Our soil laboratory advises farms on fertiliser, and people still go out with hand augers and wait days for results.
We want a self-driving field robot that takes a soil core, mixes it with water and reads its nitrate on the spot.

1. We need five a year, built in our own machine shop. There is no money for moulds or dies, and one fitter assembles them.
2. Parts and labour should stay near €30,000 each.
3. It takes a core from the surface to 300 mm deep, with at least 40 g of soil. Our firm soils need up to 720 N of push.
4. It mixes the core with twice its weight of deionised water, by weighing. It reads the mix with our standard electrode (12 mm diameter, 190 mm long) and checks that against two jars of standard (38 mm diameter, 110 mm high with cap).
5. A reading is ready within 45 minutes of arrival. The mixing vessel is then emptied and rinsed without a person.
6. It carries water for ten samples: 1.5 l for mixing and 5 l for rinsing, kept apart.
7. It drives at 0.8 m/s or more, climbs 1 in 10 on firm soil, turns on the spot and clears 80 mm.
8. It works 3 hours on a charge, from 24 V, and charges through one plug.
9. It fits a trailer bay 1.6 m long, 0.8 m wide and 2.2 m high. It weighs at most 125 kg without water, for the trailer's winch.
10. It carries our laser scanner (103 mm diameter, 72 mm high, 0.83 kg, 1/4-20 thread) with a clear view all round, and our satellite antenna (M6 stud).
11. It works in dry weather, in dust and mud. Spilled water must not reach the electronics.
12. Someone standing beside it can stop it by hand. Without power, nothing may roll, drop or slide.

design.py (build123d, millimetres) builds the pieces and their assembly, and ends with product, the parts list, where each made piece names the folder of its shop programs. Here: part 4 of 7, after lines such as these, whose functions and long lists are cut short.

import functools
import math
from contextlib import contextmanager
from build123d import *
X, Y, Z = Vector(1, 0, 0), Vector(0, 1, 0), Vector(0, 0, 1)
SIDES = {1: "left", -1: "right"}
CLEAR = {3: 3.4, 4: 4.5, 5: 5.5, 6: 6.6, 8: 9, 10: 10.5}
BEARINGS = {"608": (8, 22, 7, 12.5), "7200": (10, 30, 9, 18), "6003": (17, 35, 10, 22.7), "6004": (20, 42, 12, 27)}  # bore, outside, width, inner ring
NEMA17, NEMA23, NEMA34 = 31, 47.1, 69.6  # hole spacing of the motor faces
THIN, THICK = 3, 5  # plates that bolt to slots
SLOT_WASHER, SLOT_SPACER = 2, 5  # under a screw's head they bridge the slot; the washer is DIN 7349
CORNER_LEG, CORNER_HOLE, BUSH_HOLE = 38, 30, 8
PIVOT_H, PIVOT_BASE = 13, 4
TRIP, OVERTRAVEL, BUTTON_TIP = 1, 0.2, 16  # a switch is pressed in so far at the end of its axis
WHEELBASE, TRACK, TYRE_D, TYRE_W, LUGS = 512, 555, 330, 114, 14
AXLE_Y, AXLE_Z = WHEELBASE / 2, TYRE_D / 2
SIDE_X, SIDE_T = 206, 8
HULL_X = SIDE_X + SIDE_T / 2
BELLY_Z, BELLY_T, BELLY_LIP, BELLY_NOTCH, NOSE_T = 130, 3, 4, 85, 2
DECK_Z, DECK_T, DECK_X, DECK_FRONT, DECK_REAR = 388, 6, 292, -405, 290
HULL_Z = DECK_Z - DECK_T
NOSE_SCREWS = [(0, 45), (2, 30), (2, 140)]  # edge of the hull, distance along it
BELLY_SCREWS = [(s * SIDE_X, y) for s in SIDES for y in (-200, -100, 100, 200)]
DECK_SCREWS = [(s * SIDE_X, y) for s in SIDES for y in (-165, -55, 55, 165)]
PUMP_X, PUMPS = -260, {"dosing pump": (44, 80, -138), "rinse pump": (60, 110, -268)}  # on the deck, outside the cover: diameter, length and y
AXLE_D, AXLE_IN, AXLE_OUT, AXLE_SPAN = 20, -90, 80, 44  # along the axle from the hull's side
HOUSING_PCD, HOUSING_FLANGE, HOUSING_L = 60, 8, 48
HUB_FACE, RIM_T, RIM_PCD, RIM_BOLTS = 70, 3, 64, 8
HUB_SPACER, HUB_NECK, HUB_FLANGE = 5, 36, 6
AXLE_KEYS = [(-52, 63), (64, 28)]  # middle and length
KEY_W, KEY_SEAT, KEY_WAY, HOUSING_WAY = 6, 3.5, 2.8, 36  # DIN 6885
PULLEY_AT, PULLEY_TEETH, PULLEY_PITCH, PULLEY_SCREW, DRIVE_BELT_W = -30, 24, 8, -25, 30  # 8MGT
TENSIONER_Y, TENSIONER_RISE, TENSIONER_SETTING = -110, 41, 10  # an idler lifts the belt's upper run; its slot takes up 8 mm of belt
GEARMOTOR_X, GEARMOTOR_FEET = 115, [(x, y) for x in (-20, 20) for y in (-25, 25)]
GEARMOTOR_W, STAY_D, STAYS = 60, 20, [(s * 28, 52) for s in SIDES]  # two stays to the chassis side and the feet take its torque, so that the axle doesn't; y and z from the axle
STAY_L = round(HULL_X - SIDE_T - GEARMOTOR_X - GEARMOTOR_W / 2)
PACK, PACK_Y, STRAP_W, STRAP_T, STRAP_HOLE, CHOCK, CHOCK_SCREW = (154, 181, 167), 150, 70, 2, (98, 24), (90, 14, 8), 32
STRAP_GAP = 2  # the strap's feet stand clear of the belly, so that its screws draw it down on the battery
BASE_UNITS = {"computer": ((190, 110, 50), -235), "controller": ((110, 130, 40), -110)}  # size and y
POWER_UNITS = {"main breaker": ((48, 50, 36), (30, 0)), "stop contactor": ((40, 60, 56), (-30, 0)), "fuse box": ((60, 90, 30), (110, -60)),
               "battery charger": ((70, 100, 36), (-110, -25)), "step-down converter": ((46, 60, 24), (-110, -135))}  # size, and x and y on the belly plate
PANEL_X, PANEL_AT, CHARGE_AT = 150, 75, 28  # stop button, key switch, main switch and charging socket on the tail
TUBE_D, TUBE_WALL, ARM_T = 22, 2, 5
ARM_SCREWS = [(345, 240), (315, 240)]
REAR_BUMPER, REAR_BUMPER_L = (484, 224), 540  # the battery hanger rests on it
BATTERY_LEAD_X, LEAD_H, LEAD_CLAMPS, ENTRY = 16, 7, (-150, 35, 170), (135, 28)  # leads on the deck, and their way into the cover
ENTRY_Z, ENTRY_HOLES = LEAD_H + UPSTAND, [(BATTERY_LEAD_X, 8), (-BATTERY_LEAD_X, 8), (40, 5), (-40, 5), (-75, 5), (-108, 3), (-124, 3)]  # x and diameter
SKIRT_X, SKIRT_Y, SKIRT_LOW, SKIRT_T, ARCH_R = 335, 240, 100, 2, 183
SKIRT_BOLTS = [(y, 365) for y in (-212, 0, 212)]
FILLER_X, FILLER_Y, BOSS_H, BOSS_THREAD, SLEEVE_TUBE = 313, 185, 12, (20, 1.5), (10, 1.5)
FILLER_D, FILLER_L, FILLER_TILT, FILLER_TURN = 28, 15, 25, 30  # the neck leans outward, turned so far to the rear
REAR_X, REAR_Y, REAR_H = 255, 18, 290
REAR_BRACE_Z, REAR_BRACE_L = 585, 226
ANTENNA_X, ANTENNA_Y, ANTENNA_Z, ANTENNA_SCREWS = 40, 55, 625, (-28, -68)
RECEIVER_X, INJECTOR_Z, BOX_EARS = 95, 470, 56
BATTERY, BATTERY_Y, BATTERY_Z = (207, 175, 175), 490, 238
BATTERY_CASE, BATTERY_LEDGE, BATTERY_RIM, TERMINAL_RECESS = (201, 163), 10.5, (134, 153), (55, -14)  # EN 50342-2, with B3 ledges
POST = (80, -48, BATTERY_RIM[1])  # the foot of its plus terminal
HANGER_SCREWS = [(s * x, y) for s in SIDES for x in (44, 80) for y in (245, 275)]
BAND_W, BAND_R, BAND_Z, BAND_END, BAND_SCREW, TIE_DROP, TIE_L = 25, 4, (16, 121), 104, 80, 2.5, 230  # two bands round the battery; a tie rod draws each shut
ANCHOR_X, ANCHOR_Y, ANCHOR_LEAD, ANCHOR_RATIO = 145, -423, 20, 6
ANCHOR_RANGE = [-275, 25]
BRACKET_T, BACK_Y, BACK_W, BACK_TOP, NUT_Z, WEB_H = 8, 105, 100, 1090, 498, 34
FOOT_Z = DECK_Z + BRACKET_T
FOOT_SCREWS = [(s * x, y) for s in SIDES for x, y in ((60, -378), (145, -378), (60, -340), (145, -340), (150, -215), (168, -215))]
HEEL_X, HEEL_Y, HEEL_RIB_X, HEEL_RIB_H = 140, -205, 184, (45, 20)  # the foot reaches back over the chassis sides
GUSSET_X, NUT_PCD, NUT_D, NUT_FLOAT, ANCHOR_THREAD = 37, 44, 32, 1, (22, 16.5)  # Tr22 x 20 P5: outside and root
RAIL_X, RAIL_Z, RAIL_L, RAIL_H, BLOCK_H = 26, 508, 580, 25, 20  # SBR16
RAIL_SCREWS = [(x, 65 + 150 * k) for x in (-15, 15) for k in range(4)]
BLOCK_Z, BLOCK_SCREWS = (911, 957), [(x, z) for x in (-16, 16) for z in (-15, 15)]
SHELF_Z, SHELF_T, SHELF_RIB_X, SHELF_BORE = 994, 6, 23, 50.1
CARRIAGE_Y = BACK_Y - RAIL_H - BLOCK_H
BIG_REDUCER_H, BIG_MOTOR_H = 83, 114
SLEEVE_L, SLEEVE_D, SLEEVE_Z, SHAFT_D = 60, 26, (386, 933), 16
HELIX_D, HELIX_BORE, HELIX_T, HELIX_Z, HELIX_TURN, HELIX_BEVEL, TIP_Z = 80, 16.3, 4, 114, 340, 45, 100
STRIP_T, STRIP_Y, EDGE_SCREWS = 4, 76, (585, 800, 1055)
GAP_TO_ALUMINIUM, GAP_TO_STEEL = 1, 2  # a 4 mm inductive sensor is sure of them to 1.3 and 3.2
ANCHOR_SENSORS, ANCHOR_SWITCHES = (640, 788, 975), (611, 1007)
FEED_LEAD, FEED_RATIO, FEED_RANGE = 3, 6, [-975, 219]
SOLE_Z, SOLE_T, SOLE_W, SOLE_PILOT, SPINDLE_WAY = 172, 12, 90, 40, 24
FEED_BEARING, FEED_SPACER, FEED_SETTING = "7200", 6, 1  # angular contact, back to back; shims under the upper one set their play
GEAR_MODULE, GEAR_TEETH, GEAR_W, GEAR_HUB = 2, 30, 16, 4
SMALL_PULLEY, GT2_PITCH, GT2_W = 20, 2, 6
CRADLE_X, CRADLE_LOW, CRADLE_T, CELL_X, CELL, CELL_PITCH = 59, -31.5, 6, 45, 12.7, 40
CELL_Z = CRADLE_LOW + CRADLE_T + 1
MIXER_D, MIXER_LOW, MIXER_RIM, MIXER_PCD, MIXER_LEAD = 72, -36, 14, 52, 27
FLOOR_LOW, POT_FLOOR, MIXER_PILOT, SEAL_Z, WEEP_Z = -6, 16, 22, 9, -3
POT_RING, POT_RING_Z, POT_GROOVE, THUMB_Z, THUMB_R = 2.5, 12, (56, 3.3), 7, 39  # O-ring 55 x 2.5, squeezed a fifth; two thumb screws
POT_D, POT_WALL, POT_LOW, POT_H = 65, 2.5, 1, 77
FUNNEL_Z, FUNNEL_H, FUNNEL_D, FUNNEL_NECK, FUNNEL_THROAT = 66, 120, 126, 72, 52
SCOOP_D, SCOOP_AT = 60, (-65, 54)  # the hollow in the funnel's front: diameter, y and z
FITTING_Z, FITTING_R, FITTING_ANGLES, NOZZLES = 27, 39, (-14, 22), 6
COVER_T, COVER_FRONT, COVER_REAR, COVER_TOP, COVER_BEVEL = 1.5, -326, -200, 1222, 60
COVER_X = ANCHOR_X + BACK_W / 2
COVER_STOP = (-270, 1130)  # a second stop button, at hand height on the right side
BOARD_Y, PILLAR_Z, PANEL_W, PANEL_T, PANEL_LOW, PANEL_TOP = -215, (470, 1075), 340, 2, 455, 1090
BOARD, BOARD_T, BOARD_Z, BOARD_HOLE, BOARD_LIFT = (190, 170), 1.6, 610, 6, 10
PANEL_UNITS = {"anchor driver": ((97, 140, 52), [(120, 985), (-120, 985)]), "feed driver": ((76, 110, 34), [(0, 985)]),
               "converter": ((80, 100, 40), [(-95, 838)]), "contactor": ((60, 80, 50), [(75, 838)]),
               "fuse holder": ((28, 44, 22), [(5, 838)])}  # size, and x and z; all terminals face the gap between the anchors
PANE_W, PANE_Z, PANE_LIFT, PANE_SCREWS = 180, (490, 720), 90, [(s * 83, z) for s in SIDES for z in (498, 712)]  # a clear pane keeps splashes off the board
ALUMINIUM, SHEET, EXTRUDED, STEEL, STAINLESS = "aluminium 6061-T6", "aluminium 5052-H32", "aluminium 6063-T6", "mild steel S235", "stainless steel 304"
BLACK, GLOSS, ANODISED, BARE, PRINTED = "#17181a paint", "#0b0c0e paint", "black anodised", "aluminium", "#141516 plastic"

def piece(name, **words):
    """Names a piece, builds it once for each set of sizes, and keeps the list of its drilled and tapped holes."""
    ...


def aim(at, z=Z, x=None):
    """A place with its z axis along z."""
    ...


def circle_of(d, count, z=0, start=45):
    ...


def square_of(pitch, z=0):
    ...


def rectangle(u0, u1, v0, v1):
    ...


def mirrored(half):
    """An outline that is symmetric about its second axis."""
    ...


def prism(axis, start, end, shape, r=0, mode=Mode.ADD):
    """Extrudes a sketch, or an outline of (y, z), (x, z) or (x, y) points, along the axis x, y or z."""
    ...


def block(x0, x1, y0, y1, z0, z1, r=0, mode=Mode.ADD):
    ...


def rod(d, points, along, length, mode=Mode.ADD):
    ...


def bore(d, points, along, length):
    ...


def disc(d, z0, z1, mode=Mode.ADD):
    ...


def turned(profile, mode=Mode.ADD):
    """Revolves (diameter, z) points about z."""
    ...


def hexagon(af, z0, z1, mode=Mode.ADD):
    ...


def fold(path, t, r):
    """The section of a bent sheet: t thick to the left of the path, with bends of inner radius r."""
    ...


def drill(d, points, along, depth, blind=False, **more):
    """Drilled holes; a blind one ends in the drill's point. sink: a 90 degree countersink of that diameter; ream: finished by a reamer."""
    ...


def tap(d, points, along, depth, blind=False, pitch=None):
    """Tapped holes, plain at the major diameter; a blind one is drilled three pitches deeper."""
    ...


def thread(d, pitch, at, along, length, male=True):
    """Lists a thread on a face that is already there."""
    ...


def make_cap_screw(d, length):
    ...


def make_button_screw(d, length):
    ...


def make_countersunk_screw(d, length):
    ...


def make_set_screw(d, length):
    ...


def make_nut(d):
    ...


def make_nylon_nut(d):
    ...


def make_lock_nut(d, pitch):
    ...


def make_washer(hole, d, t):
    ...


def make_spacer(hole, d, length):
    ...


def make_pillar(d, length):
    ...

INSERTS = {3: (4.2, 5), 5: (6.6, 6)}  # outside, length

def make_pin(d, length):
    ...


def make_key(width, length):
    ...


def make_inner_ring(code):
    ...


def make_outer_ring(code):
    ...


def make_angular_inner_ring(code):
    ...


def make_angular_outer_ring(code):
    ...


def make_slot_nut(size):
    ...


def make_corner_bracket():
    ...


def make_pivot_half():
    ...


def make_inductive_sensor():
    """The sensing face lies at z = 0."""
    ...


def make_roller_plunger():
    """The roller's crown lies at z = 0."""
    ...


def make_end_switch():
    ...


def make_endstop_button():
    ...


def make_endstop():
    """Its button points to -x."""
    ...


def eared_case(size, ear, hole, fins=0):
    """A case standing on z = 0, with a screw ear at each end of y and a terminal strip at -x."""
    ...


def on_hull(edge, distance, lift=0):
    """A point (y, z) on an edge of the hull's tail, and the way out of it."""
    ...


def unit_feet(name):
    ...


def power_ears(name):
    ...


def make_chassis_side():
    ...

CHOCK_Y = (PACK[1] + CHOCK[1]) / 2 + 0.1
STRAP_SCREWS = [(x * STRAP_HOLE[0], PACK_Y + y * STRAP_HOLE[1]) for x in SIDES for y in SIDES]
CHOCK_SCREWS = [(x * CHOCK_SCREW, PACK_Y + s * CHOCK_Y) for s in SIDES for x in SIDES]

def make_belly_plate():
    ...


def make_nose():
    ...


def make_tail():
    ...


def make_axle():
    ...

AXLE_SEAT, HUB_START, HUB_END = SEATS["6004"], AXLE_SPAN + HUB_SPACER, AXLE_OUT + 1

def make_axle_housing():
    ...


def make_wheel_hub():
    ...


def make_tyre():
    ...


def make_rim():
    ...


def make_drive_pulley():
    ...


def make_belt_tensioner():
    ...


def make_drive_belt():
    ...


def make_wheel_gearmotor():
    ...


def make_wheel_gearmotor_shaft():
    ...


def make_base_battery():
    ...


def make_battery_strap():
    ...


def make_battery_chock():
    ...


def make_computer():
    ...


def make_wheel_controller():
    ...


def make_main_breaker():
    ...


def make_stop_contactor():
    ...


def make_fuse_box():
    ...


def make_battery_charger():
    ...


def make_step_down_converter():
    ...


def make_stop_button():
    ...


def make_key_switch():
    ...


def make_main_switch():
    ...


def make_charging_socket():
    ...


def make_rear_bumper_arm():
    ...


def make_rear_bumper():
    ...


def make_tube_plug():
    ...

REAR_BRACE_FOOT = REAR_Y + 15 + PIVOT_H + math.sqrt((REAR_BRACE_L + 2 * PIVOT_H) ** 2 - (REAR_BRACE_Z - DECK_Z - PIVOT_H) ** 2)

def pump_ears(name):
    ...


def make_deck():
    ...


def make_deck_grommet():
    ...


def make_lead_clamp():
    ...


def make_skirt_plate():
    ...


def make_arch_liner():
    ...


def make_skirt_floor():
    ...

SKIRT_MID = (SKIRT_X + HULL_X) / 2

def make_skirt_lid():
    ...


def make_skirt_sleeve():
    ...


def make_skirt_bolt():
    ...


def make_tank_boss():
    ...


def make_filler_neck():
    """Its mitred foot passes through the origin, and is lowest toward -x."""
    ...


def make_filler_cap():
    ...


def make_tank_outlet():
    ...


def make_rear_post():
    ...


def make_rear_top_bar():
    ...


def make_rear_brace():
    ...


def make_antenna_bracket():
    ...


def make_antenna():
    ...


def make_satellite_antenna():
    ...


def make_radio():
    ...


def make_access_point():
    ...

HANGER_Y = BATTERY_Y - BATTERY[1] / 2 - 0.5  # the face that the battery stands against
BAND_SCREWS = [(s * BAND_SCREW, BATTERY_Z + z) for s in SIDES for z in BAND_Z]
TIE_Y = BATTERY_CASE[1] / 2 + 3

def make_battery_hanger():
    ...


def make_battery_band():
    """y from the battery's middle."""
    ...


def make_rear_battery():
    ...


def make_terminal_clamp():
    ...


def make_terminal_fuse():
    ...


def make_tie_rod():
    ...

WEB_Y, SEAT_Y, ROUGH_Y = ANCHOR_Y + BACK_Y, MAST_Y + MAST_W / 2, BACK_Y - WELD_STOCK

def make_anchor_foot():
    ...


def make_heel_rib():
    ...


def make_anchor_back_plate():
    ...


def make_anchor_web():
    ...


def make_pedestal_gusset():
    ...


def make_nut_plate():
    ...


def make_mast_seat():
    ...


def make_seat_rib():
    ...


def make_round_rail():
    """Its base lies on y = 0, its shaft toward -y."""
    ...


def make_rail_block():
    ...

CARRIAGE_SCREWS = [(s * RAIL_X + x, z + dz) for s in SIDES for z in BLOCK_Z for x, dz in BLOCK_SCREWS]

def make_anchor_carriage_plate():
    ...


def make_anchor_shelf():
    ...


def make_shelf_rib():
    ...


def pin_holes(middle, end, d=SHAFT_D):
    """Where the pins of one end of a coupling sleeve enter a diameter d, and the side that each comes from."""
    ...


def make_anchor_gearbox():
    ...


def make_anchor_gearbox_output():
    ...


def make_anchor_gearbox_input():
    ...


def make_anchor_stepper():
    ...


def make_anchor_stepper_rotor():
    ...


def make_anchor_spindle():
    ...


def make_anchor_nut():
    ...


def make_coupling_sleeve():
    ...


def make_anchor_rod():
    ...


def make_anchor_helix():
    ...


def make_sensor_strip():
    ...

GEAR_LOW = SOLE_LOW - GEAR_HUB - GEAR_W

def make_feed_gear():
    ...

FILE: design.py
@piece("Mixer housing", material="PETG", finish=PRINTED)
def make_mixer_housing():
    """A dry sleeve round motor, floor and pot; the floor stands on its four columns."""
    lug, bosses = CELL_Z + CELL, [(Vector(0, s * THUMB_R, THUMB_Z), -Y * s) for s in SIDES]
    with BuildSketch() as columns:
        with PolarLocations(MIXER_PCD / 2 + 2.5, 4, 45):
            SlotOverall(12, 7)
    with BuildPart() as p:
        disc(MIXER_D, MIXER_LOW, MIXER_RIM)
        for s in SIDES:
            block(s * 20, s * (CELL_X + 7), -CELL_PITCH / 2 - 7, 7 - CELL_PITCH / 2, lug, lug + 8, r=3)
        for at, way in bosses:
            rod(9, [at], way, 5)
        disc(POT_D + 0.3, MIXER_LOW, MIXER_RIM, Mode.SUBTRACT)
        prism("z", MIXER_LOW, FLOOR_LOW, columns.sketch)
        bore(CLEAR[3], circle_of(MIXER_PCD, 4, MIXER_LOW), Z, FLOOR_LOW - MIXER_LOW)
        for at, way in bosses:
            bore(INSERTS[3][0], [at], way, 8)
        bore(4, [(0, MIXER_D / 2, WEEP_Z)], -Y, 5)
        bore(CLEAR[5], [(s * CELL_X, -CELL_PITCH / 2, lug) for s in SIDES], Z, 8)
    return p.part


FLOOR_SPIGOT, MIXER_EARS = POT_D - 2 * POT_WALL - 0.4, circle_of(MIXER_PCD, 2, FLOOR_LOW, 0)
FLOOR_OUTSIDE = [(FLOOR_SPIGOT - 2, POT_FLOOR), (FLOOR_SPIGOT, POT_FLOOR - 1), (FLOOR_SPIGOT, POT_LOW), (POT_D, POT_LOW)]
FLOOR_INSIDE = [(MIXER_PILOT + 1, FLOOR_LOW), (MIXER_PILOT + 0.02, FLOOR_LOW + 0.5), (MIXER_PILOT + 0.02, FLOOR_LOW + 2.2), (13, FLOOR_LOW + 2.2), (13, SEAL_Z - 1), (12, SEAL_Z), (12, SEAL_Z + 5)]
FLOOR_WAY = 5.5


@piece("Pot floor", material="acetal (POM)", finish=PRINTED)
def make_pot_floor():  # the motor's pilot and the seal share one bore; a weep hole between them keeps a leak off the motor
    groove, wide = POT_GROOVE
    with BuildPart() as p:
        turned([*FLOOR_OUTSIDE, (POT_D, FLOOR_LOW), *FLOOR_INSIDE, (FLOOR_WAY, SEAL_Z + 5), (FLOOR_WAY, POT_FLOOR)])
        turned(rectangle(groove, POT_D, POT_RING_Z - wide / 2, POT_RING_Z + wide / 2), Mode.SUBTRACT)
        tap(3, circle_of(MIXER_PCD, 4, FLOOR_LOW) + MIXER_EARS, Z, 10, blind=True)
        drill(3, [(0, POT_D / 2, WEEP_Z)], -Y, 28)
    return p.part


@piece("Pot seal", bought="O-ring 55 x 2.5", finish="black rubber", material="rubber NBR")
def make_pot_seal():
    with BuildPart() as p:
        Torus((POT_GROOVE[0] + POT_RING) / 2, POT_RING / 2)
    return p.part


@piece("Mixer lid", material=SHEET, finish=BLACK)
def make_mixer_lid():
    with BuildPart() as p:
        disc(MIXER_D, -2, 0)
        bore(CLEAR[3], circle_of(MIXER_PCD, 4), -Z, 2)
        bore(BUSH_HOLE, [(0, MIXER_LEAD)], -Z, 2)
    return p.part


MIXER_MOTOR = "flat brushless motor 12 V 25 W, 1500 rpm, 0.13 N m and 0.4 at the start, with built-in reversing driver and tacho output"
BLADE_Z, MIXER_BACK = POT_FLOOR + 4, FLOOR_LOW - 28


def blade_seat(play=0):
    """The two flats that drive the blade both ways."""
    with BuildSketch() as seat:
        Circle(2.5 + play)
        Rectangle(6, 3.6 + 2 * play, mode=Mode.INTERSECT)
    return seat.sketch


@piece("Mixer motor", bought=MIXER_MOTOR, finish="zinc steel", material=STEEL, grams=120)
def make_mixer_motor():
    with BuildPart() as p:
        disc(43, MIXER_BACK, FLOOR_LOW)
        block(-MIXER_PCD / 2 - 4, MIXER_PCD / 2 + 4, -5, 5, FLOOR_LOW - THIN, FLOOR_LOW, r=3)
        disc(MIXER_PILOT, FLOOR_LOW, FLOOR_LOW + 2)
        disc(5.1, MIXER_BACK + 2, 0, Mode.SUBTRACT)
        disc(30.4, MIXER_BACK + 7.9, MIXER_BACK + 22.1, Mode.SUBTRACT)
        bore(CLEAR[3], MIXER_EARS, -Z, THIN)
    return p.part


@piece("Mixer rotor", bought=MIXER_MOTOR, finish="stainless steel", material=STAINLESS, grams=60)
def make_mixer_rotor():
    with BuildPart() as p:
        disc(5, MIXER_BACK + 3, BLADE_Z)
        disc(30, MIXER_BACK + 8, MIXER_BACK + 22)
        prism("z", BLADE_Z, BLADE_Z + 1.3, blade_seat())
        disc(3, BLADE_Z, BLADE_Z + 6.5)
        thread(3, 0.5, (0, 0, BLADE_Z + 1.3), Z, 5.2)
    return p.part


@piece("Shaft seal", bought="radial shaft seal 5 x 12 x 5", finish="black rubber", material="rubber NBR")
def make_shaft_seal():
    with BuildPart() as p:
        turned([(9, 0), (11.8, 0), (12.3, 0.6), (12.3, 5), (5, 5), (5, 4), (9, 2.5)])  # its rubber case is 0.3 over the bore
    return p.part


@piece("Mixer blade", material=STAINLESS, finish="stainless steel")
def make_mixer_blade():
    with BuildPart() as p:
        prism("y", -5, 5, fold([(-25, 8), (-13, 0), (13, 0), (25, 8)], 1.5, 2))
        prism("z", 0, 1.5, blade_seat(0.1), mode=Mode.SUBTRACT)
    return p.part


POT_LEAD_IN = [(POT_D - 2 * POT_WALL + 1.6, 0), (POT_D - 2 * POT_WALL, 3)]


@piece("Pot", material="acrylic", finish="clear")
def make_pot():
    with BuildPart() as p:
        turned([*POT_LEAD_IN, (POT_D - 2 * POT_WALL, POT_H), (POT_D, POT_H), (POT_D, 0)])
    return p.part


@piece("Funnel", material="PETG", finish="#0d0e10 plastic")
def make_funnel():
    neck, mouth, throat, top = FUNNEL_NECK / 2, FUNNEL_D / 2, FUNNEL_THROAT / 2, FUNNEL_H
    socket, seat, ring = POT_D / 2 + 0.15, POT_LOW + POT_H - FUNNEL_Z, (neck + throat) / 2
    way = lambda angle: Vector(*circle_of(2, 1, start=angle)[0])
    with BuildPart() as p:
        with BuildSketch(Plane.XZ):
            with BuildLine():
                Polyline((throat, 32), (throat, seat + POT_D / 2 - throat), (socket, seat - 0.15), (socket, 0), (neck, 0), (neck, 30))
                ThreePointArc((neck, 30), (neck + 7, 72), (mouth - 3, top - 9))
                ThreePointArc((mouth - 3, top - 9), (mouth, top - 4), (mouth - 1.5, top))
                Line((mouth - 1.5, top), (mouth - 6, top))
                ThreePointArc((mouth - 6, top), (neck + 2, 78), (throat, 32))
            make_face()
        revolve(axis=Axis.Z)
        bore(SCOOP_D, [(-mouth, *SCOOP_AT)], X, FUNNEL_D)
        with Locations([aim(way(angle) * (neck - 2) + Z * FITTING_Z, way(angle)) for angle in FITTING_ANGLES]):
            Cone(10.5, 5.5, FITTING_R - neck + 2, align=(Align.CENTER, Align.CENTER, Align.MIN))
        with BuildSketch(Plane.XZ.rotated((0, 0, FITTING_ANGLES[1] - 8))):  # the rinse channel
            with Locations((ring, FITTING_Z)):
                RegularPolygon(2.5, 4)
        revolve(axis=Axis.Z, revolution_arc=300, mode=Mode.SUBTRACT)
        for angle in (FITTING_ANGLES[1] + 20 + 52 * k for k in range(NOZZLES)):
            bore(2, [way(angle) * ring + Z * FITTING_Z], -way(angle) - Z * 0.5, 8)
        for angle, depth in zip(FITTING_ANGLES, (FITTING_R - throat + 1, FITTING_R - ring)):
            bore(3, [way(angle) * FITTING_R + Z * FITTING_Z], -way(angle), depth)
            bore(INSERTS[5][0], [way(angle) * FITTING_R + Z * FITTING_Z], -way(angle), INSERTS[5][1])
    return p.part


@piece("Tube fitting", bought="push-in fitting M5 for 6 mm tube", finish="nickel", material="brass C360")
def make_tube_fitting():
    with BuildPart() as p:
        hexagon(10, 0, 5)
        turned([(2.5, -3.5), (5, -3.5), (5, 0), (10, 0), (10, 15), (11, 15), (11, 17), (2.5, 17)])
        disc(2.5, 0, 5, Mode.SUBTRACT)
        disc(6.2, 6, 17, Mode.SUBTRACT)
        thread(5, 0.8, (0, 0, 0), -Z, 3.5)
    return p.part


# ---------------------------------------------------------------- Tall cover and electrics

COVER_PATH = [(COVER_REAR, DECK_Z), (COVER_REAR, COVER_TOP - COVER_BEVEL), (COVER_REAR - COVER_BEVEL, COVER_TOP), (COVER_FRONT, COVER_TOP)]
COVER_SCREW_Y = WEB_Y + BRACKET_T / 2


def cover_side():
    low, knee, ridge, front = COVER_PATH
    prism("x", -COVER_T / 2, COVER_T / 2, [low, (*knee, 3.5), (*ridge, 3.5), front, (COVER_FRONT, DECK_Z)])
    bore(CLEAR[4], [(-COVER_T / 2, COVER_SCREW_Y, z) for z in EDGE_SCREWS], X, COVER_T)


@piece("Cover side", material=SHEET, finish=GLOSS)
def make_cover_side():
    with BuildPart() as p:
        cover_side()
    return p.part


@piece("Stop button side", material=SHEET, finish=GLOSS)
def make_stop_button_side():
    with BuildPart() as p:
        cover_side()
        bore(22.3, [(-COVER_T / 2, *COVER_STOP)], X, COVER_T)  # 22 mm panel hole, IEC 60947-5-1
    return p.part


@piece("Cover back", material=SHEET, finish=GLOSS)
def make_cover_back():
    with BuildPart() as p:
        prism("x", -COVER_X, COVER_X, fold(COVER_PATH, COVER_T, 2))
        prism("y", COVER_REAR - COVER_T, COVER_REAR, mirrored([(ENTRY[0], DECK_Z - 1), (ENTRY[0], DECK_Z + ENTRY[1], 8)]), mode=Mode.SUBTRACT)  # way for leads
    return p.part


@piece("Entry grommet", bought="self-adhesive cable entry grommet strip, cut to length and pierced for its leads", finish="black rubber", material="rubber CR")
def make_entry_grommet():
    with BuildPart() as p:
        prism("y", -4, 4, mirrored([(ENTRY[0], 0), (ENTRY[0], ENTRY[1], 8)]))
        for x, d in ENTRY_HOLES:
            bore(d, [(x, -4, ENTRY_Z)], Y, 8)
    return p.part


def unit_ears(name):
    (_, length, _), places = PANEL_UNITS[name]
    return [(x, z + s * (length / 2 + 6)) for x, z in places for s in SIDES]


BOARD_SCREWS = [(x * (BOARD[0] / 2 - BOARD_HOLE), y * (BOARD[1] / 2 - BOARD_HOLE)) for x in (-1, 0, 1) for y in (-1, 0, 1)]


@piece("Panel", material=SHEET, finish=BLACK)
def make_panel():
    foot, waist = ANCHOR_X + 12, BOARD[0] / 2 + 5
    with BuildPart() as p:
        prism("y", 0, PANEL_T, mirrored([(foot, PANEL_LOW), (foot, PANEL_LOW + 30), (waist, BOARD_Z - 90), (waist, BOARD_Z + 120), (PANEL_W / 2, PANEL_TOP - 190), (PANEL_W / 2, PANEL_TOP)]), r=6)
        for x in SIDES:
            for z in SIDES:
                prism("y", 0, PANEL_T, rectangle(10 * x, (BOARD[0] / 2 - 18) * x, BOARD_Z + 10 * z, BOARD_Z + (BOARD[1] / 2 - 18) * z), r=6, mode=Mode.SUBTRACT)  # air for the board's back
        bore(CLEAR[5], [(s * ANCHOR_X, 0, z) for s in SIDES for z in PILLAR_Z], Y, PANEL_T)
        bore(CLEAR[3], [(x, 0, BOARD_Z + z) for x, z in BOARD_SCREWS], Y, PANEL_T)
        bore(CLEAR[4], [(x, 0, z) for name in PANEL_UNITS for x, z in unit_ears(name)] + [(x, 0, z) for x, z in PANE_SCREWS], Y, PANEL_T)
    return p.part


@piece("Splash pane", material="acrylic", finish="clear")
def make_splash_pane():
    with BuildPart() as p:
        prism("y", -THIN, 0, rectangle(-PANE_W / 2, PANE_W / 2, *PANE_Z), r=6)
        bore(CLEAR[4] + 0.5, [(x, 0, z) for x, z in PANE_SCREWS], -Y, THIN)
    return p.part


def panel_unit(name, fins=0):
    size = PANEL_UNITS[name][0]
    eared_case(size, size[1] / 2 + 6, 4, fins)


@piece("Anchor driver", bought="stepper driver 24 to 80 V, 7.2 A, with CW and CCW pulse inputs and plug-in terminals", finish=ANODISED, material=ALUMINIUM, grams=520)
def make_anchor_driver():
    with BuildPart() as p:
        panel_unit("anchor driver", 10)
    return p.part


@piece("Feed driver", bought="stepper driver 20 to 50 V, 4.2 A, with CW and CCW pulse inputs and plug-in terminals", finish=ANODISED, material=ALUMINIUM, grams=230)
def make_feed_driver():
    with BuildPart() as p:
        panel_unit("feed driver", 7)
    return p.part


@piece("Converter", bought="step-up converter 12 V to 48 V, 8 A", finish=BARE, material=ALUMINIUM, grams=480)
def make_converter():
    with BuildPart() as p:
        panel_unit("converter", 8)
    return p.part


@piece("Contactor", bought="single-pole DC contactor 100 A, 24 V coil with suppressor diode", finish="dark grey plastic", material="PBT-GF30 V0", grams=250)
def make_contactor():
    with BuildPart() as p:
        panel_unit("contactor")
    return p.part


@piece("Fuse holder", bought="two-way blade fuse holder 32 V with a cover, 10 A a way", finish=PRINTED, material="PBT-GF30 V0", grams=35)
def make_fuse_holder():
    with BuildPart() as p:
        panel_unit("fuse holder")
    return p.part


def pump(name):
    """A motor and pump head on a foot, with inlet and outlet toward +z."""
    d, length, _ = PUMPS[name]
    block(-d / 2 + 4, d / 2 - 4, -length / 2 - 12, length / 2 + 12, 0, THIN, r=3)
    bore(CLEAR[4], [(0, s * (length / 2 + 6), 0) for s in SIDES], Z, THIN)
    rod(d - 8, [(0, -length / 6, d / 2 - 2)], Y, 2 * length / 3)
    block(-d / 2, d / 2, -length / 2, -length / 6, 0, d, r=4)
    rod(9, [(s * d / 4, -length / 3, d) for s in SIDES], Z, 8)


@piece("Dosing pump", bought="peristaltic pump 12 V 5 W, 100 ml/min, IP65", finish="#2f74d0 plastic", material="PP", grams=130)
def make_dosing_pump():
    with BuildPart() as p:
        pump("dosing pump")
    return p.part


@piece("Rinse pump", bought="diaphragm pump 12 V 24 W, 2 l/min, 4 bar, IP65", finish=PRINTED, material="PA6-GF30", grams=420)
def make_rinse_pump():
    with BuildPart() as p:
        pump("rinse pump")
    return p.part


@piece("Controller board", material="FR4", finish="#1f7a3a plastic")
def make_controller_board():
    with BuildPart() as p:
        block(-BOARD[0] / 2, BOARD[0] / 2, -BOARD[1] / 2, BOARD[1] / 2, 0, BOARD_T)
        bore(3.2, BOARD_SCREWS, Z, BOARD_T)
    return p.part


# ---------------------------------------------------------------- Assembly plan
# Screws in tapped holes, set screws and plain nuts get a medium threadlocker.
# Screws that clamp acrylic get 0.3 N m at most and a cyanoacrylate locker for plastics instead, since an anaerobic one crazes it.

PLACES, BODIES, JOINS, ORDER, JOINTS, COUPLES, DRIVES, CABLES = {}, {"frame": []}, [], [], [], [], [], []
FOLLOWERS, PLANNED = [], {}
now = {"steps": ORDER, "body": "frame", "frame": Location()}


@contextmanager
def setting(**words):
    before = dict(now)
    now.update(words)
    yield
    now.update(before)


def within(place):
    """Places and ways are given in this frame."""
    return setting(frame=now["frame"] * place)


def moving(body):
    return setting(body=body)


def spot(p):
    return [round(v, 4) for v in (now["frame"] * Pos(Vector(p))).position]


def heading(way):
    return [round(v, 6) for v in Vector(spot(Vector(way) * 1000)).sub(Vector(spot((0, 0, 0)))).normalized()]


def copy_of(part, at=(0, 0, 0), body=None):
    places = PLACES.setdefault(part.label, [])
    places.append(now["frame"] * (at if isinstance(at, Location) else Pos(Vector(at))))
    name = f"{part.label}-{len(places)}"
    BODIES.setdefault(body or now["body"], []).append(name)
    return name


def step(names, way=Z, travel=40, **how):
    now["steps"].append({"put": names, **(how if "in_place" in how else {"from": heading(way), "travel": travel, **how})})
    return names


def put(part, at=(0, 0, 0), way=Z, travel=40, **how):
    return step([copy_of(part, at)], way, travel, **how)[0]


def step_along(names, moves):
    """A way in of several straight moves, given from its place outward."""
    now["steps"].append({"put": names, "path": [[round(v * move.length, 3) for v in heading(move)] for move in moves]})
    return names


def put_along(part, at, moves):
    return step_along([copy_of(part, at)], moves)[0]


def put_unit(fixed, turning, at, body, way=Z, travel=40):
    """A bought unit that moves; its second part belongs to body."""
    return step([copy_of(fixed, at), copy_of(turning, at, body)], way, travel)


def put_bearing(code, at, inner, outer, way, travel=40):
    rings = (make_angular_inner_ring, make_angular_outer_ring) if code == FEED_BEARING else (make_inner_ring, make_outer_ring)
    return step([copy_of(ring(code), at, body) for ring, body in zip(rings, (inner, outer))], way, travel)


def fit(part, points, out, travel=None):
    """Screws, nuts, pins and washers, each with its z axis along out."""
    return step([copy_of(part, aim(p, out)) for p in points], out, travel or round(part.bounding_box().size.Z + 8))


@contextmanager
def group(name, way=Z, travel=60):
    """What is built aside, and then put in as one."""
    steps = []
    with setting(steps=steps):
        yield
    now["steps"].append({"group": name, "steps": steps})
    step(["@" + name], way, travel)


def join(a, others, how):
    JOINS.extend([a, b, how] for b in ([others] if isinstance(others, str) else others))


def slot_nuts(points, out, along, size=20):
    """Hammer nuts drop into the slot and lock by a quarter turn."""
    for p in points:
        put(make_slot_nut(size), aim(p, out, along), out, 10, turn={"at": spot(p), "axis": heading(out), "angle": 90})


def slot_screws(points, out, t=THIN, size=20):
    fit(make_button_screw(5, t + 5 if size == 20 else 10), [Vector(p) + out * t for p in points], out, 35)


def through_screws(points, out):
    """Screws through a slotted profile into what lies behind it, each on a washer that bridges the slot."""
    fit(make_washer(5.3, 15, SLOT_WASHER), points, out)
    fit(make_button_screw(5, 30), [Vector(p) + out * SLOT_WASHER for p in points], out)


def on_slot(part, at, points, out, along, t=THIN, size=20):
    """A plate that is screwed to a slot at the given points of the profile's face."""
    slot_nuts(points, out, along, size)
    name = put(part, at, out, 15)
    slot_screws(points, out, t, size)
    return name


def corner(at, a, b, size=20, slot_b=None):
    """A corner bracket whose legs run along a and b."""
    holes = Vector(at) + a * CORNER_HOLE, Vector(at) + b * CORNER_HOLE
    slot_nuts(holes[:1], b, a, size)
    slot_nuts(holes[1:], a, slot_b or b, size)
    put(make_corner_bracket(), aim(at, b, a), a + b, 15)
    slot_screws(holes[:1], b, size=size)
    slot_screws(holes[1:], a, size=size)


def pivot_half(pin, out, flipped=False, length=10, washer=0):
    """Half a pivot, screwed to the face that lies PIVOT_H behind its pin."""
    seat = Vector(pin) - out * PIVOT_H
    put(make_pivot_half(), aim(seat, out, -X if flipped else X), out, 15)
    if washer:
        fit(make_washer(5.3, 9, washer), [seat + out * PIVOT_BASE], out)
    fit(make_button_screw(5, length), [seat + out * (PIVOT_BASE + washer)], out)


def pivot_bolt(pin, side):
    fit(make_button_screw(5, 25), [Vector(pin) + X * 10 * side], X * side)
    fit(make_nut(5), [Vector(pin) - X * 10 * side], -X * side)


def brace(name, part, length, top, low_z, side):
    """A brace from the pivot at top, rearward and down to the pivot at height low_z."""
    top, span = Vector(top), length + 2 * PIVOT_H
    low = Vector(top.X, top.Y + math.sqrt(span ** 2 - (top.Z - low_z) ** 2), low_z)
    down = (low - top).normalized()
    with group(name, X.cross(down), 40):
        put(part, aim(top + down * PIVOT_H, down, X))
        pivot_half(top, -down, True, 16)
        pivot_half(low, down, True, 16)
    pivot_bolt(top, side)
    pivot_bolt(low, side)


def set_screw(pulley_at, teeth, flat):
    """The set screw of a GT2 pulley, on the shaft's flat."""
    length = 5 if teeth == SMALL_PULLEY else 6
    with within(pulley_at):
        fit(make_set_screw(3, length), [(flat + length, 0, 7.5)], X)


def joint(name, kind, on, at, axis, moves=None, **more):
    JOINTS.append({"name": name, "type": kind, "on": on, "moves": moves or name, "at": spot(at), "axis": heading(axis), **more})


def put_switch(name, case, actuator, at, cam, way, travel, kind="slide", pivot=(0, 0, 0), axis=Z, stroke=TRIP + OVERTRAVEL, pressed=0):
    """A limit switch, whose spring holds its actuator out against the cam."""
    _, moved = step([copy_of(case, at), copy_of(actuator, at * Pos(axis * pressed), name)], way, travel)
    with within(at):
        joint(name, kind, now["body"], pivot, axis, range=[-pressed, round(stroke - pressed, 2)])
    FOLLOWERS.append({"joint": name, "between": [moved, cam], "toward": -1})


def put_endstop(name, at, out, inward, along, cam, pressed=0):
    """An endstop on a slot; its button is pressed along inward."""
    slot_nuts([at], out, along)
    put_switch(name, make_endstop(), make_endstop_button(), aim(at, out, inward), cam, out, 15, axis=X, pressed=pressed)
    slot_screws([at], out)


def couple(follows, drive, between, **how):
    COUPLES.append({"follows": follows, "drive": drive, "between": between, **how})


def drive(name, by, rated, peak, speed, **more):
    DRIVES.append({"joint": name, "by": by, "rated": rated, "peak": peak, "speed": speed, **more})


def plan_axle(name):
    """One stub axle in its housing; z points outward from the hull's side."""
    width = BEARINGS["6004"][2]
    with group(name + " bearing", Z, 120):
        with moving(name):
            axle = put(make_axle())
        inner = [put_bearing("6004", (0, 0, z), name, "frame", way, 110) for z, way in ((0, -Z), (AXLE_SPAN - width, Z))]
        housing = put(make_axle_housing(), way=Z, travel=80)
        join(axle, [rings[0] for rings in inner], "press")
        join(housing, [rings[1] for rings in inner], "press")
    fit(make_cap_screw(5, 16), circle_of(HOUSING_PCD, 4, HOUSING_FLANGE), Z)
    with moving(name):
        put(make_spacer(20.1, 26, HUB_SPACER), (0, 0, AXLE_SPAN))
        for middle, length in AXLE_KEYS:
            put(make_key(KEY_W, length), (AXLE_D / 2 - KEY_SEAT, 0, middle), X, 6)
        pulley = put(make_drive_pulley(), (0, 0, PULLEY_AT), -Z, 80)
        fit(make_set_screw(5, 6), [(AXLE_D / 2 + 8.5, 0, PULLEY_AT + PULLEY_SCREW)], X)
        put(make_wheel_hub(), way=Z)
        fit(make_washer(8.4, 30, 3), [(0, 0, HUB_END)], Z)
        fit(make_cap_screw(8, 16), [(0, 0, HUB_END + 3)], Z)
    return pulley


def axle_place(s, end):
    return aim((s * HULL_X, end * AXLE_Y, AXLE_Z), X * s, Z)

def plan_chassis():
    put(make_belly_plate(), (0, 0, BELLY_Z))  # it drops out with battery and electrics on it, which opens the way to motors and belts
    put(make_base_battery(), (0, PACK_Y, BELLY_Z))
    put(make_battery_strap(), (0, PACK_Y, BELLY_Z + STRAP_GAP), Z, 190)
    fit(make_button_screw(5, 16), [(x, y, BELLY_Z - BELLY_T) for x, y in STRAP_SCREWS], -Z)
    fit(make_nylon_nut(5), [(x, y, BELLY_Z + STRAP_GAP + STRAP_T) for x, y in STRAP_SCREWS], Z)
    step([copy_of(make_battery_chock(), (0, PACK_Y + s * CHOCK_Y, BELLY_Z)) for s in SIDES], Z, 180)
    fit(make_button_screw(5, 10), [(x, y, BELLY_Z - BELLY_T) for x, y in CHOCK_SCREWS], -Z)
    for s, side in SIDES.items():
        front, rear = f"front {side} wheel", f"rear {side} wheel"
        with group(side + " side", Z, 180):
            put(make_chassis_side(), (s * SIDE_X, 0, 0))
            pulleys = []
            for end, name in ((1, rear), (-1, front)):
                with within(axle_place(s, end)):
                    pulleys.append(plan_axle(name))
                joint(name, "hinge", "frame", (s * TRACK / 2, end * AXLE_Y, AXLE_Z), X)
            out, middle, idler = X * s, HULL_X + PULLEY_AT, Vector(0, TENSIONER_Y, AXLE_Z + TENSIONER_RISE)
            put(make_belt_tensioner(), aim(idler + out * middle, out), -out)
            belt = put(make_drive_belt(), aim((s * middle, 0, AXLE_Z), X), in_place="wound")  # it is wound on slack over the flanges; then the idler is raised and clamped
            fit(make_washer(8.4, 24, 2), [idler + out * HULL_X], out)
            fit(make_button_screw(8, 25), [idler + out * (HULL_X + 2)], out)
            at = (s * GEARMOTOR_X, AXLE_Y, AXLE_Z)
            motor = step([copy_of(make_wheel_gearmotor(), at), copy_of(make_wheel_gearmotor_shaft(), aim(at, X, Z), rear)], -X * s)
            for y, z in STAYS:  # stays and feet are tightened last, so that the gearmotor finds the axle's axis
                seat = Vector(s * HULL_X, AXLE_Y + y, AXLE_Z + z)
                put(make_spacer(8.4, STAY_D, STAY_L), aim(seat - out * SIDE_T, -out))
                fit(make_button_screw(8, 80), [seat], out)
        couple(front, rear, pulleys, belt=belt)
        drive(rear, motor, 25, 60, 348, brake=True)  # the controller ramps at 1 m/s2 and the brakes stop at 1.7, under the 2.2 that lift the rear wheels
        fit(make_button_screw(6, 12), [(s * GEARMOTOR_X + x, AXLE_Y + y, BELLY_Z - BELLY_T) for x, y in GEARMOTOR_FEET], -Z)
    fit(make_button_screw(5, 12), [(x, y, BELLY_Z - BELLY_T) for x, y in BELLY_SCREWS], -Z)
    for name, part in (("computer", make_computer()), ("controller", make_wheel_controller())):
        put(part, (0, BASE_UNITS[name][1], BELLY_Z))
        fit(make_button_screw(4, 10), [(x, y, BELLY_Z - BELLY_T) for x, y in unit_feet(name)], -Z)
    for name, part in zip(POWER_UNITS, (make_main_breaker(), make_stop_contactor(), make_fuse_box(), make_battery_charger(), make_step_down_converter())):
        put(part, (*POWER_UNITS[name][1], BELLY_Z))
        fit(make_button_screw(4, 12), [(x, y, BELLY_Z - BELLY_T) for x, y in power_ears(name)], -Z)
        fit(make_nylon_nut(4), [(x, y, BELLY_Z + THIN) for x, y in power_ears(name)], Z)
    with within(Rot(0, 0, 180)):
        put(make_nose(), way=Y)
    with group("tail", Y):
        put(make_tail())
        for s, distance, part in ((1, PANEL_AT, make_stop_button()), (-1, PANEL_AT, make_key_switch()), (-1, CHARGE_AT, make_charging_socket()), (1, CHARGE_AT, make_main_switch())):
            at, out = on_hull(2, distance)
            fit(part, [at + X * s * PANEL_X + out * NOSE_T], out)
            fit(make_lock_nut(22, 1), [at + X * s * PANEL_X], -out, 35)
    for turn in (0, 180):
        with within(Rot(0, 0, turn)):
            for edge, distance in NOSE_SCREWS:
                at, out = on_hull(edge, distance, NOSE_T)
                fit(make_button_screw(4, 10), [at + X * s * SIDE_X for s in SIDES], out)
    with group("rear bumper", Y, 120):
        tube = put(make_rear_bumper(), aim((0, *REAR_BUMPER), X))
        join(tube, [put(make_rear_bumper_arm(), (s * HULL_X + (s - 1) * ARM_T / 2, 0, 0), X * s, 70) for s in SIDES], "weld")  # TIG
        for s in SIDES:
            join(tube, fit(make_tube_plug(), [(s * REAR_BUMPER_L / 2, *REAR_BUMPER)], X * s), "press")
    for s in SIDES:
        fit(make_button_screw(6, 12), [(s * (HULL_X + ARM_T), y, z) for y, z in ARM_SCREWS], X * s)


def plan_skirts():
    for s, side in SIDES.items():
        with within(Rot(0, 0, 90 - 90 * s)):
            filler = Pos(FILLER_X, s * FILLER_Y, HULL_Z) * Rot(0, 0, s * FILLER_TURN) * Rot(0, FILLER_TILT, 0)
            with group(side + " skirt", X, 140):  # TIG, watertight; the seams at the sleeves are dressed flush
                inner = put(make_skirt_plate(), Pos(HULL_X + SKIRT_T, 0, 0) * Rot(0, 0, 180))
                floor = put(make_skirt_floor(), (SKIRT_MID, 0, SKIRT_LOW), X)
                liners = [put(make_arch_liner(), aim((SKIRT_MID, end * AXLE_Y, AXLE_Z), -X * end, -Y * end), X, 130) for end in SIDES]
                lid = put(make_skirt_lid(), (SKIRT_MID, 0, HULL_Z), X, 130)
                outer = put(make_skirt_plate(), (SKIRT_X - SKIRT_T, 0, 0), X)
                sleeves = fit(make_skirt_sleeve(), [(HULL_X, y, z) for y, z in SKIRT_BOLTS], X)
                bosses = [put(make_tank_boss(), (FILLER_X, -s * FILLER_Y, HULL_Z)), put(make_filler_neck(), filler)]
                for plate in (inner, outer):
                    join(plate, [floor, *liners, lid, *sleeves], "weld")
                join(lid, [*bosses, *liners], "weld")
                join(floor, liners, "weld")
            fit(make_washer(6.4, 17, 3), [(SKIRT_X, y, z) for y, z in SKIRT_BOLTS], X)
            fit(make_skirt_bolt(), [(SKIRT_X + 3, y, z) for y, z in SKIRT_BOLTS], X)
            with within(filler):
                fit(make_filler_cap(), [(0, 0, FILLER_L)], Z)
        fit(make_tank_outlet(), [(s * FILLER_X, -FILLER_Y, HULL_Z + BOSS_H)], Z)


def plan_deck():
    with group("deck"):
        deck = put(make_deck(), (0, 0, DECK_Z))
        join(deck, [put(make_deck_grommet(), (0, 0, DECK_Z)), put(make_entry_grommet(), (0, COVER_REAR - COVER_T / 2, DECK_Z))], "glue")
        step([copy_of(make_lead_clamp(), (0, y, DECK_Z)) for y in LEAD_CLAMPS])
        fit(make_button_screw(5, 20), [(0, y, DECK_Z + 2 * LEAD_H) for y in LEAD_CLAMPS], Z)
        plan_anchor_bracket()
        for s in SIDES:
            put(make_rear_post(), (s * REAR_X, REAR_Y, DECK_Z))
        fit(make_countersunk_screw(6, 16), [(s * REAR_X, REAR_Y, HULL_Z) for s in SIDES], -Z)
    fit(make_button_screw(5, 16), [(x, y, DECK_Z) for x, y in DECK_SCREWS], Z)
    for name, part in zip(PUMPS, (make_dosing_pump(), make_rinse_pump())):
        put(part, (PUMP_X, PUMPS[name][2], DECK_Z))
        fit(make_button_screw(4, 8), [(x, y, DECK_Z + THIN) for x, y in pump_ears(name)], Z)


def plan_tail():
    top = DECK_Z + REAR_H
    put(make_rear_top_bar(), aim((15 - REAR_X, REAR_Y, top - 15), X))
    for s, side in SIDES.items():
        corner((s * (REAR_X - 15), REAR_Y, top - 30), -X * s, -Z, 30)
        pin = (s * REAR_X, REAR_Y + 15 + PIVOT_H, REAR_BRACE_Z)
        slot_nuts([(s * REAR_X, REAR_Y + 15, REAR_BRACE_Z)], Y, Z, 30)
        pivot_half(pin, Y)
        pivot_half((s * REAR_X, REAR_BRACE_FOOT, DECK_Z + PIVOT_H), Z, washer=1)
        brace(f"rear {side} brace", make_rear_brace(), REAR_BRACE_L, pin, DECK_Z + PIVOT_H, s)
    face = REAR_X + 15
    on_slot(make_antenna_bracket(), (face, REAR_Y, ANTENNA_Z), [(face, REAR_Y, ANTENNA_Z + z) for z in ANTENNA_SCREWS], X, Z, size=30)
    put(make_antenna(), (REAR_X + ANTENNA_X, REAR_Y + ANTENNA_Y, ANTENNA_Z))
    fit(make_lock_nut(16, 1.5), [(REAR_X + ANTENNA_X, REAR_Y + ANTENNA_Y, ANTENNA_Z - THIN)], -Z, 25)
    put(make_satellite_antenna(), (-REAR_X, REAR_Y, top))
    on_slot(make_radio(), aim((RECEIVER_X, REAR_Y, top), Z, Y), [(RECEIVER_X + s * BOX_EARS, REAR_Y, top) for s in SIDES], Z, X, size=30)
    on_slot(make_access_point(), aim((-REAR_X, REAR_Y + 15, INJECTOR_Z), Y, -X), [(-REAR_X, REAR_Y + 15, INJECTOR_Z + s * BOX_EARS) for s in SIDES], Y, Z, size=30)


def plan_rear_battery():
    with group("battery carrier"):
        put(make_battery_hanger())
        step([copy_of(make_battery_band(), (0, BATTERY_Y, BATTERY_Z + z)) for z in BAND_Z], -Y, 200)
        fit(make_button_screw(5, 16), [(x, HANGER_Y, z) for x, z in BAND_SCREWS], Y)
        fit(make_nylon_nut(5), [(x, HANGER_Y - 2 * THIN, z) for x, z in BAND_SCREWS], -Y)
    fit(make_washer(6.4, 12, 1), [(x, y, DECK_Z + THIN) for x, y in HANGER_SCREWS], Z)
    fit(make_button_screw(6, 10), [(x, y, DECK_Z + THIN + 1) for x, y in HANGER_SCREWS], Z)
    with within(Pos(0, BATTERY_Y, BATTERY_Z)):
        battery = put(make_rear_battery(), way=Y, travel=200)
        join(battery, [put(part, (s * POST[0], *POST[1:])) for s, part in zip(SIDES, (make_terminal_fuse(), make_terminal_clamp()))], "clamp")
        fit(make_tie_rod(), [(TIE_L / 2, TIE_Y, z - TIE_DROP) for z in BAND_Z], X)
        for s in SIDES:
            fit(make_nylon_nut(6), [(s * (BATTERY_CASE[0] / 2 + THIN), TIE_Y, z - TIE_DROP) for z in BAND_Z], X * s)


def plan_wheels():
    tyres = []
    for s, side in SIDES.items():
        for end, name in ((1, f"rear {side} wheel"), (-1, f"front {side} wheel")):
            at = (s * TRACK / 2, end * AXLE_Y, AXLE_Z)
            with moving(name):
                tyres.append([name, step([copy_of(make_tyre(), aim(at, X, -Z)), copy_of(make_rim(), aim(at, X * s, Z))], X * s, 130)[0]])
                with within(axle_place(s, end)):
                    fit(make_button_screw(6, 10), circle_of(RIM_PCD, RIM_BOLTS, HUB_FACE + RIM_T), Z)
    return tyres


def plan_anchor_bracket():
    with group("anchor bracket"):  # TIG; then both rail seats are milled in one set-up
        foot = put(make_anchor_foot(), (0, 0, DECK_Z))
        web = put(make_anchor_web(), (0, WEB_Y, FOOT_Z))
        seat, rib = put(make_mast_seat(), (0, SEAT_Y, 0)), put(make_seat_rib(), (0, 0, FOOT_Z), Z, 130)
        join(foot, [web, seat, rib], "weld")
        join(rib, [web, seat], "weld")
        for s in SIDES:
            with within(Pos(s * ANCHOR_X, ANCHOR_Y)):
                back = put(make_anchor_back_plate(), (0, BACK_Y, 0))
                gussets = [put(make_pedestal_gusset(), (x * GUSSET_X, 0, 0), Z - Y) for x in SIDES]
                plate = put(make_nut_plate(), (0, 0, NUT_Z), Z - Y)
            heel = put(make_heel_rib(), (s * HEEL_RIB_X, 0, FOOT_Z), Z + Y)
            join(heel, [foot, back], "weld")
            join(back, [foot, web, plate, *gussets], "weld")
            for gusset in gussets:
                join(gusset, [foot, plate], "weld")
    fit(make_button_screw(6, 14), [(x, y, HULL_Z) for x, y in FOOT_SCREWS], -Z)


def put_gear_stepper(name, parts, at, height, pitch, screw, output, rotor, turn=0):
    """A stepper on its gearbox, turned so that its lead leaves the right way; gives the gearbox's output and the stepper's case."""
    case, carrier, sun, stator, shaft = parts
    top = at * Pos(0, 0, height) * Rot(0, 0, turn)
    gearbox = step([copy_of(case, at), copy_of(carrier, at, output), copy_of(sun, at * Rot(0, 0, turn), rotor)], Z, 70)
    motor = put_unit(stator, shaft, top, rotor)
    with within(at):
        fit(make_cap_screw(screw, 20), square_of(pitch, height + 10), Z)
        fit(make_cap_screw(screw, 16) if screw == 6 else make_button_screw(screw, 20), square_of(pitch, -SHELF_T if screw == 6 else -SOLE_T), -Z)
        joint(rotor, "hinge", now["body"], (0, 0, height), Z)
    couple(rotor, output, [gearbox[2], gearbox[1]], ratio=ANCHOR_RATIO if screw == 6 else FEED_RATIO, unit=True)
    return gearbox[1], motor


def pin_sleeve(sleeve, middle, end):
    for at, out in pin_holes(middle, end, SLEEVE_D):
        join(sleeve, fit(make_pin(6, SLEEVE_D), [at - out * SLEEVE_D], out), "press")


def plan_anchor(s):
    name = SIDES[s] + " anchor"
    spin = name + " spindle"
    joint(name, "slide", "frame", (0, BACK_Y - RAIL_H, BLOCK_Z[0]), Z, range=ANCHOR_RANGE)
    joint(spin, "hinge", name, (0, 0, SHELF_Z), Z)
    for x in SIDES:
        put(make_round_rail(), (x * RAIL_X, BACK_Y, RAIL_Z), -Y)
        fit(make_cap_screw(5, 12), [(x * RAIL_X + dx, BACK_Y - 5, RAIL_Z + z) for dx, z in RAIL_SCREWS], -Y)
    fit(make_pillar(5, BOARD_Y - WEB_Y - BRACKET_T), [(0, BACK_Y + BRACKET_T, z) for z in PILLAR_Z], Y, 20)
    fit(make_cap_screw(5, 20), [(0, BACK_Y if z > RAIL_Z else ROUGH_Y, z) for z in PILLAR_Z], -Y)
    nut, spindle = step([copy_of(make_anchor_nut(), (0, 0, NUT_Z)), copy_of(make_anchor_spindle(), body=spin)], Z, 130)
    fit(make_washer(5.3, 12, 1), circle_of(NUT_PCD, 4, NUT_Z + 10, 0), Z)
    fit(make_button_screw(5, 20), circle_of(NUT_PCD, 4, NUT_Z + 11, 0), Z)  # they are tightened last, with the carriage down, so that the nut finds the spindle's axis
    couple(spin, name, [spindle, nut], ratio=360 / ANCHOR_LEAD, unit=True)
    with group(name + " carriage", Z, 220), moving(name):
        with group(name + " angle"):  # TIG; then the shelf is faced and bored square to the plate
            plate, shelf = put(make_anchor_carriage_plate(), (0, CARRIAGE_Y, 0)), put(make_anchor_shelf(), (0, 0, SHELF_Z))
            join(plate, shelf, "weld")
            for x in SIDES:
                join(put(make_shelf_rib(), (x * SHELF_RIB_X, CARRIAGE_Y - SHELF_T, SHELF_Z - SHELF_T), -Y - Z), [plate, shelf], "weld")
        blocks = [step([copy_of(make_rail_block(), (x * RAIL_X, BACK_Y - RAIL_H, z)) for x in SIDES], Y) for z in BLOCK_Z]
        fit(make_button_screw(5, 16), [(x, CARRIAGE_Y - SHELF_T, z) for x, z in CARRIAGE_SCREWS], -Y)
        parts = make_anchor_gearbox(), make_anchor_gearbox_output(), make_anchor_gearbox_input(), make_anchor_stepper(), make_anchor_stepper_rotor()
        _, motor = put_gear_stepper(name, parts, Pos(0, 0, SHELF_Z), BIG_REDUCER_H, NEMA34, 6, spin, name + " rotor", 90 * s)
        with moving(spin):
            upper = put(make_coupling_sleeve(), (0, 0, SLEEVE_Z[1]), -Z)
            pin_sleeve(upper, SLEEVE_Z[1], 1)
    drive(name, motor, 5000, 8000, 10)  # 52 N m on a lead of 20 at half efficiency; most of it turns the helix
    with moving(spin):
        pin_sleeve(upper, SLEEVE_Z[1], -1)
        with group(name + " auger", -Z, 35):
            auger = put(make_anchor_rod())
            join(auger, put(make_anchor_helix(), Pos(0, 0, HELIX_Z) * Rot(0, 0, 135), -Z), "weld")  # TIG, preheated
            lower = put(make_coupling_sleeve(), (0, 0, SLEEVE_Z[0]))
            pin_sleeve(lower, SLEEVE_Z[0], -1)
        pin_sleeve(lower, SLEEVE_Z[0], 1)
    inward, face = -X * s, BACK_W / 2 + STRIP_T
    with group(name + " sensors", inward, 15):
        put(make_sensor_strip(), inward * (face - STRIP_T / 2))
        fit(make_lock_nut(12, 1), [inward * face + Vector(0, STRIP_Y, z) for z in ANCHOR_SWITCHES], inward)
        for end, z, pair in zip(("low", "top"), ANCHOR_SWITCHES, blocks):  # they are screwed in first, since their bodies swing over the sensors' places
            at = aim(inward * (face - 7.5) + Vector(0, STRIP_Y, z), inward, Y)
            put_switch(f"{name} {end} switch", make_end_switch(), make_roller_plunger(), at, pair[s > 0], inward, 30)
        fit(make_inductive_sensor(), [inward * (RAIL_X + 22.5 + GAP_TO_ALUMINIUM) + Vector(0, STRIP_Y, z) for z in ANCHOR_SENSORS], inward)
        fit(make_lock_nut(12, 1), [inward * face + Vector(0, STRIP_Y, z) for z in ANCHOR_SENSORS], inward, 65)
    fit(make_button_screw(4, 12), [inward * face + Vector(0, BACK_Y + BRACKET_T / 2, z) for z in EDGE_SCREWS], inward)


def mount_gear(at, body):
    with within(at), moving(body):
        put(make_key(3, 14), (3.2, 0, GEAR_LOW + GEAR_W / 2 + 1), X, 5)
        gear = put(make_feed_gear(), (0, 0, GEAR_LOW), -Z)
        fit(make_nylon_nut(8), [(0, 0, GEAR_LOW)], -Z)
    return gear
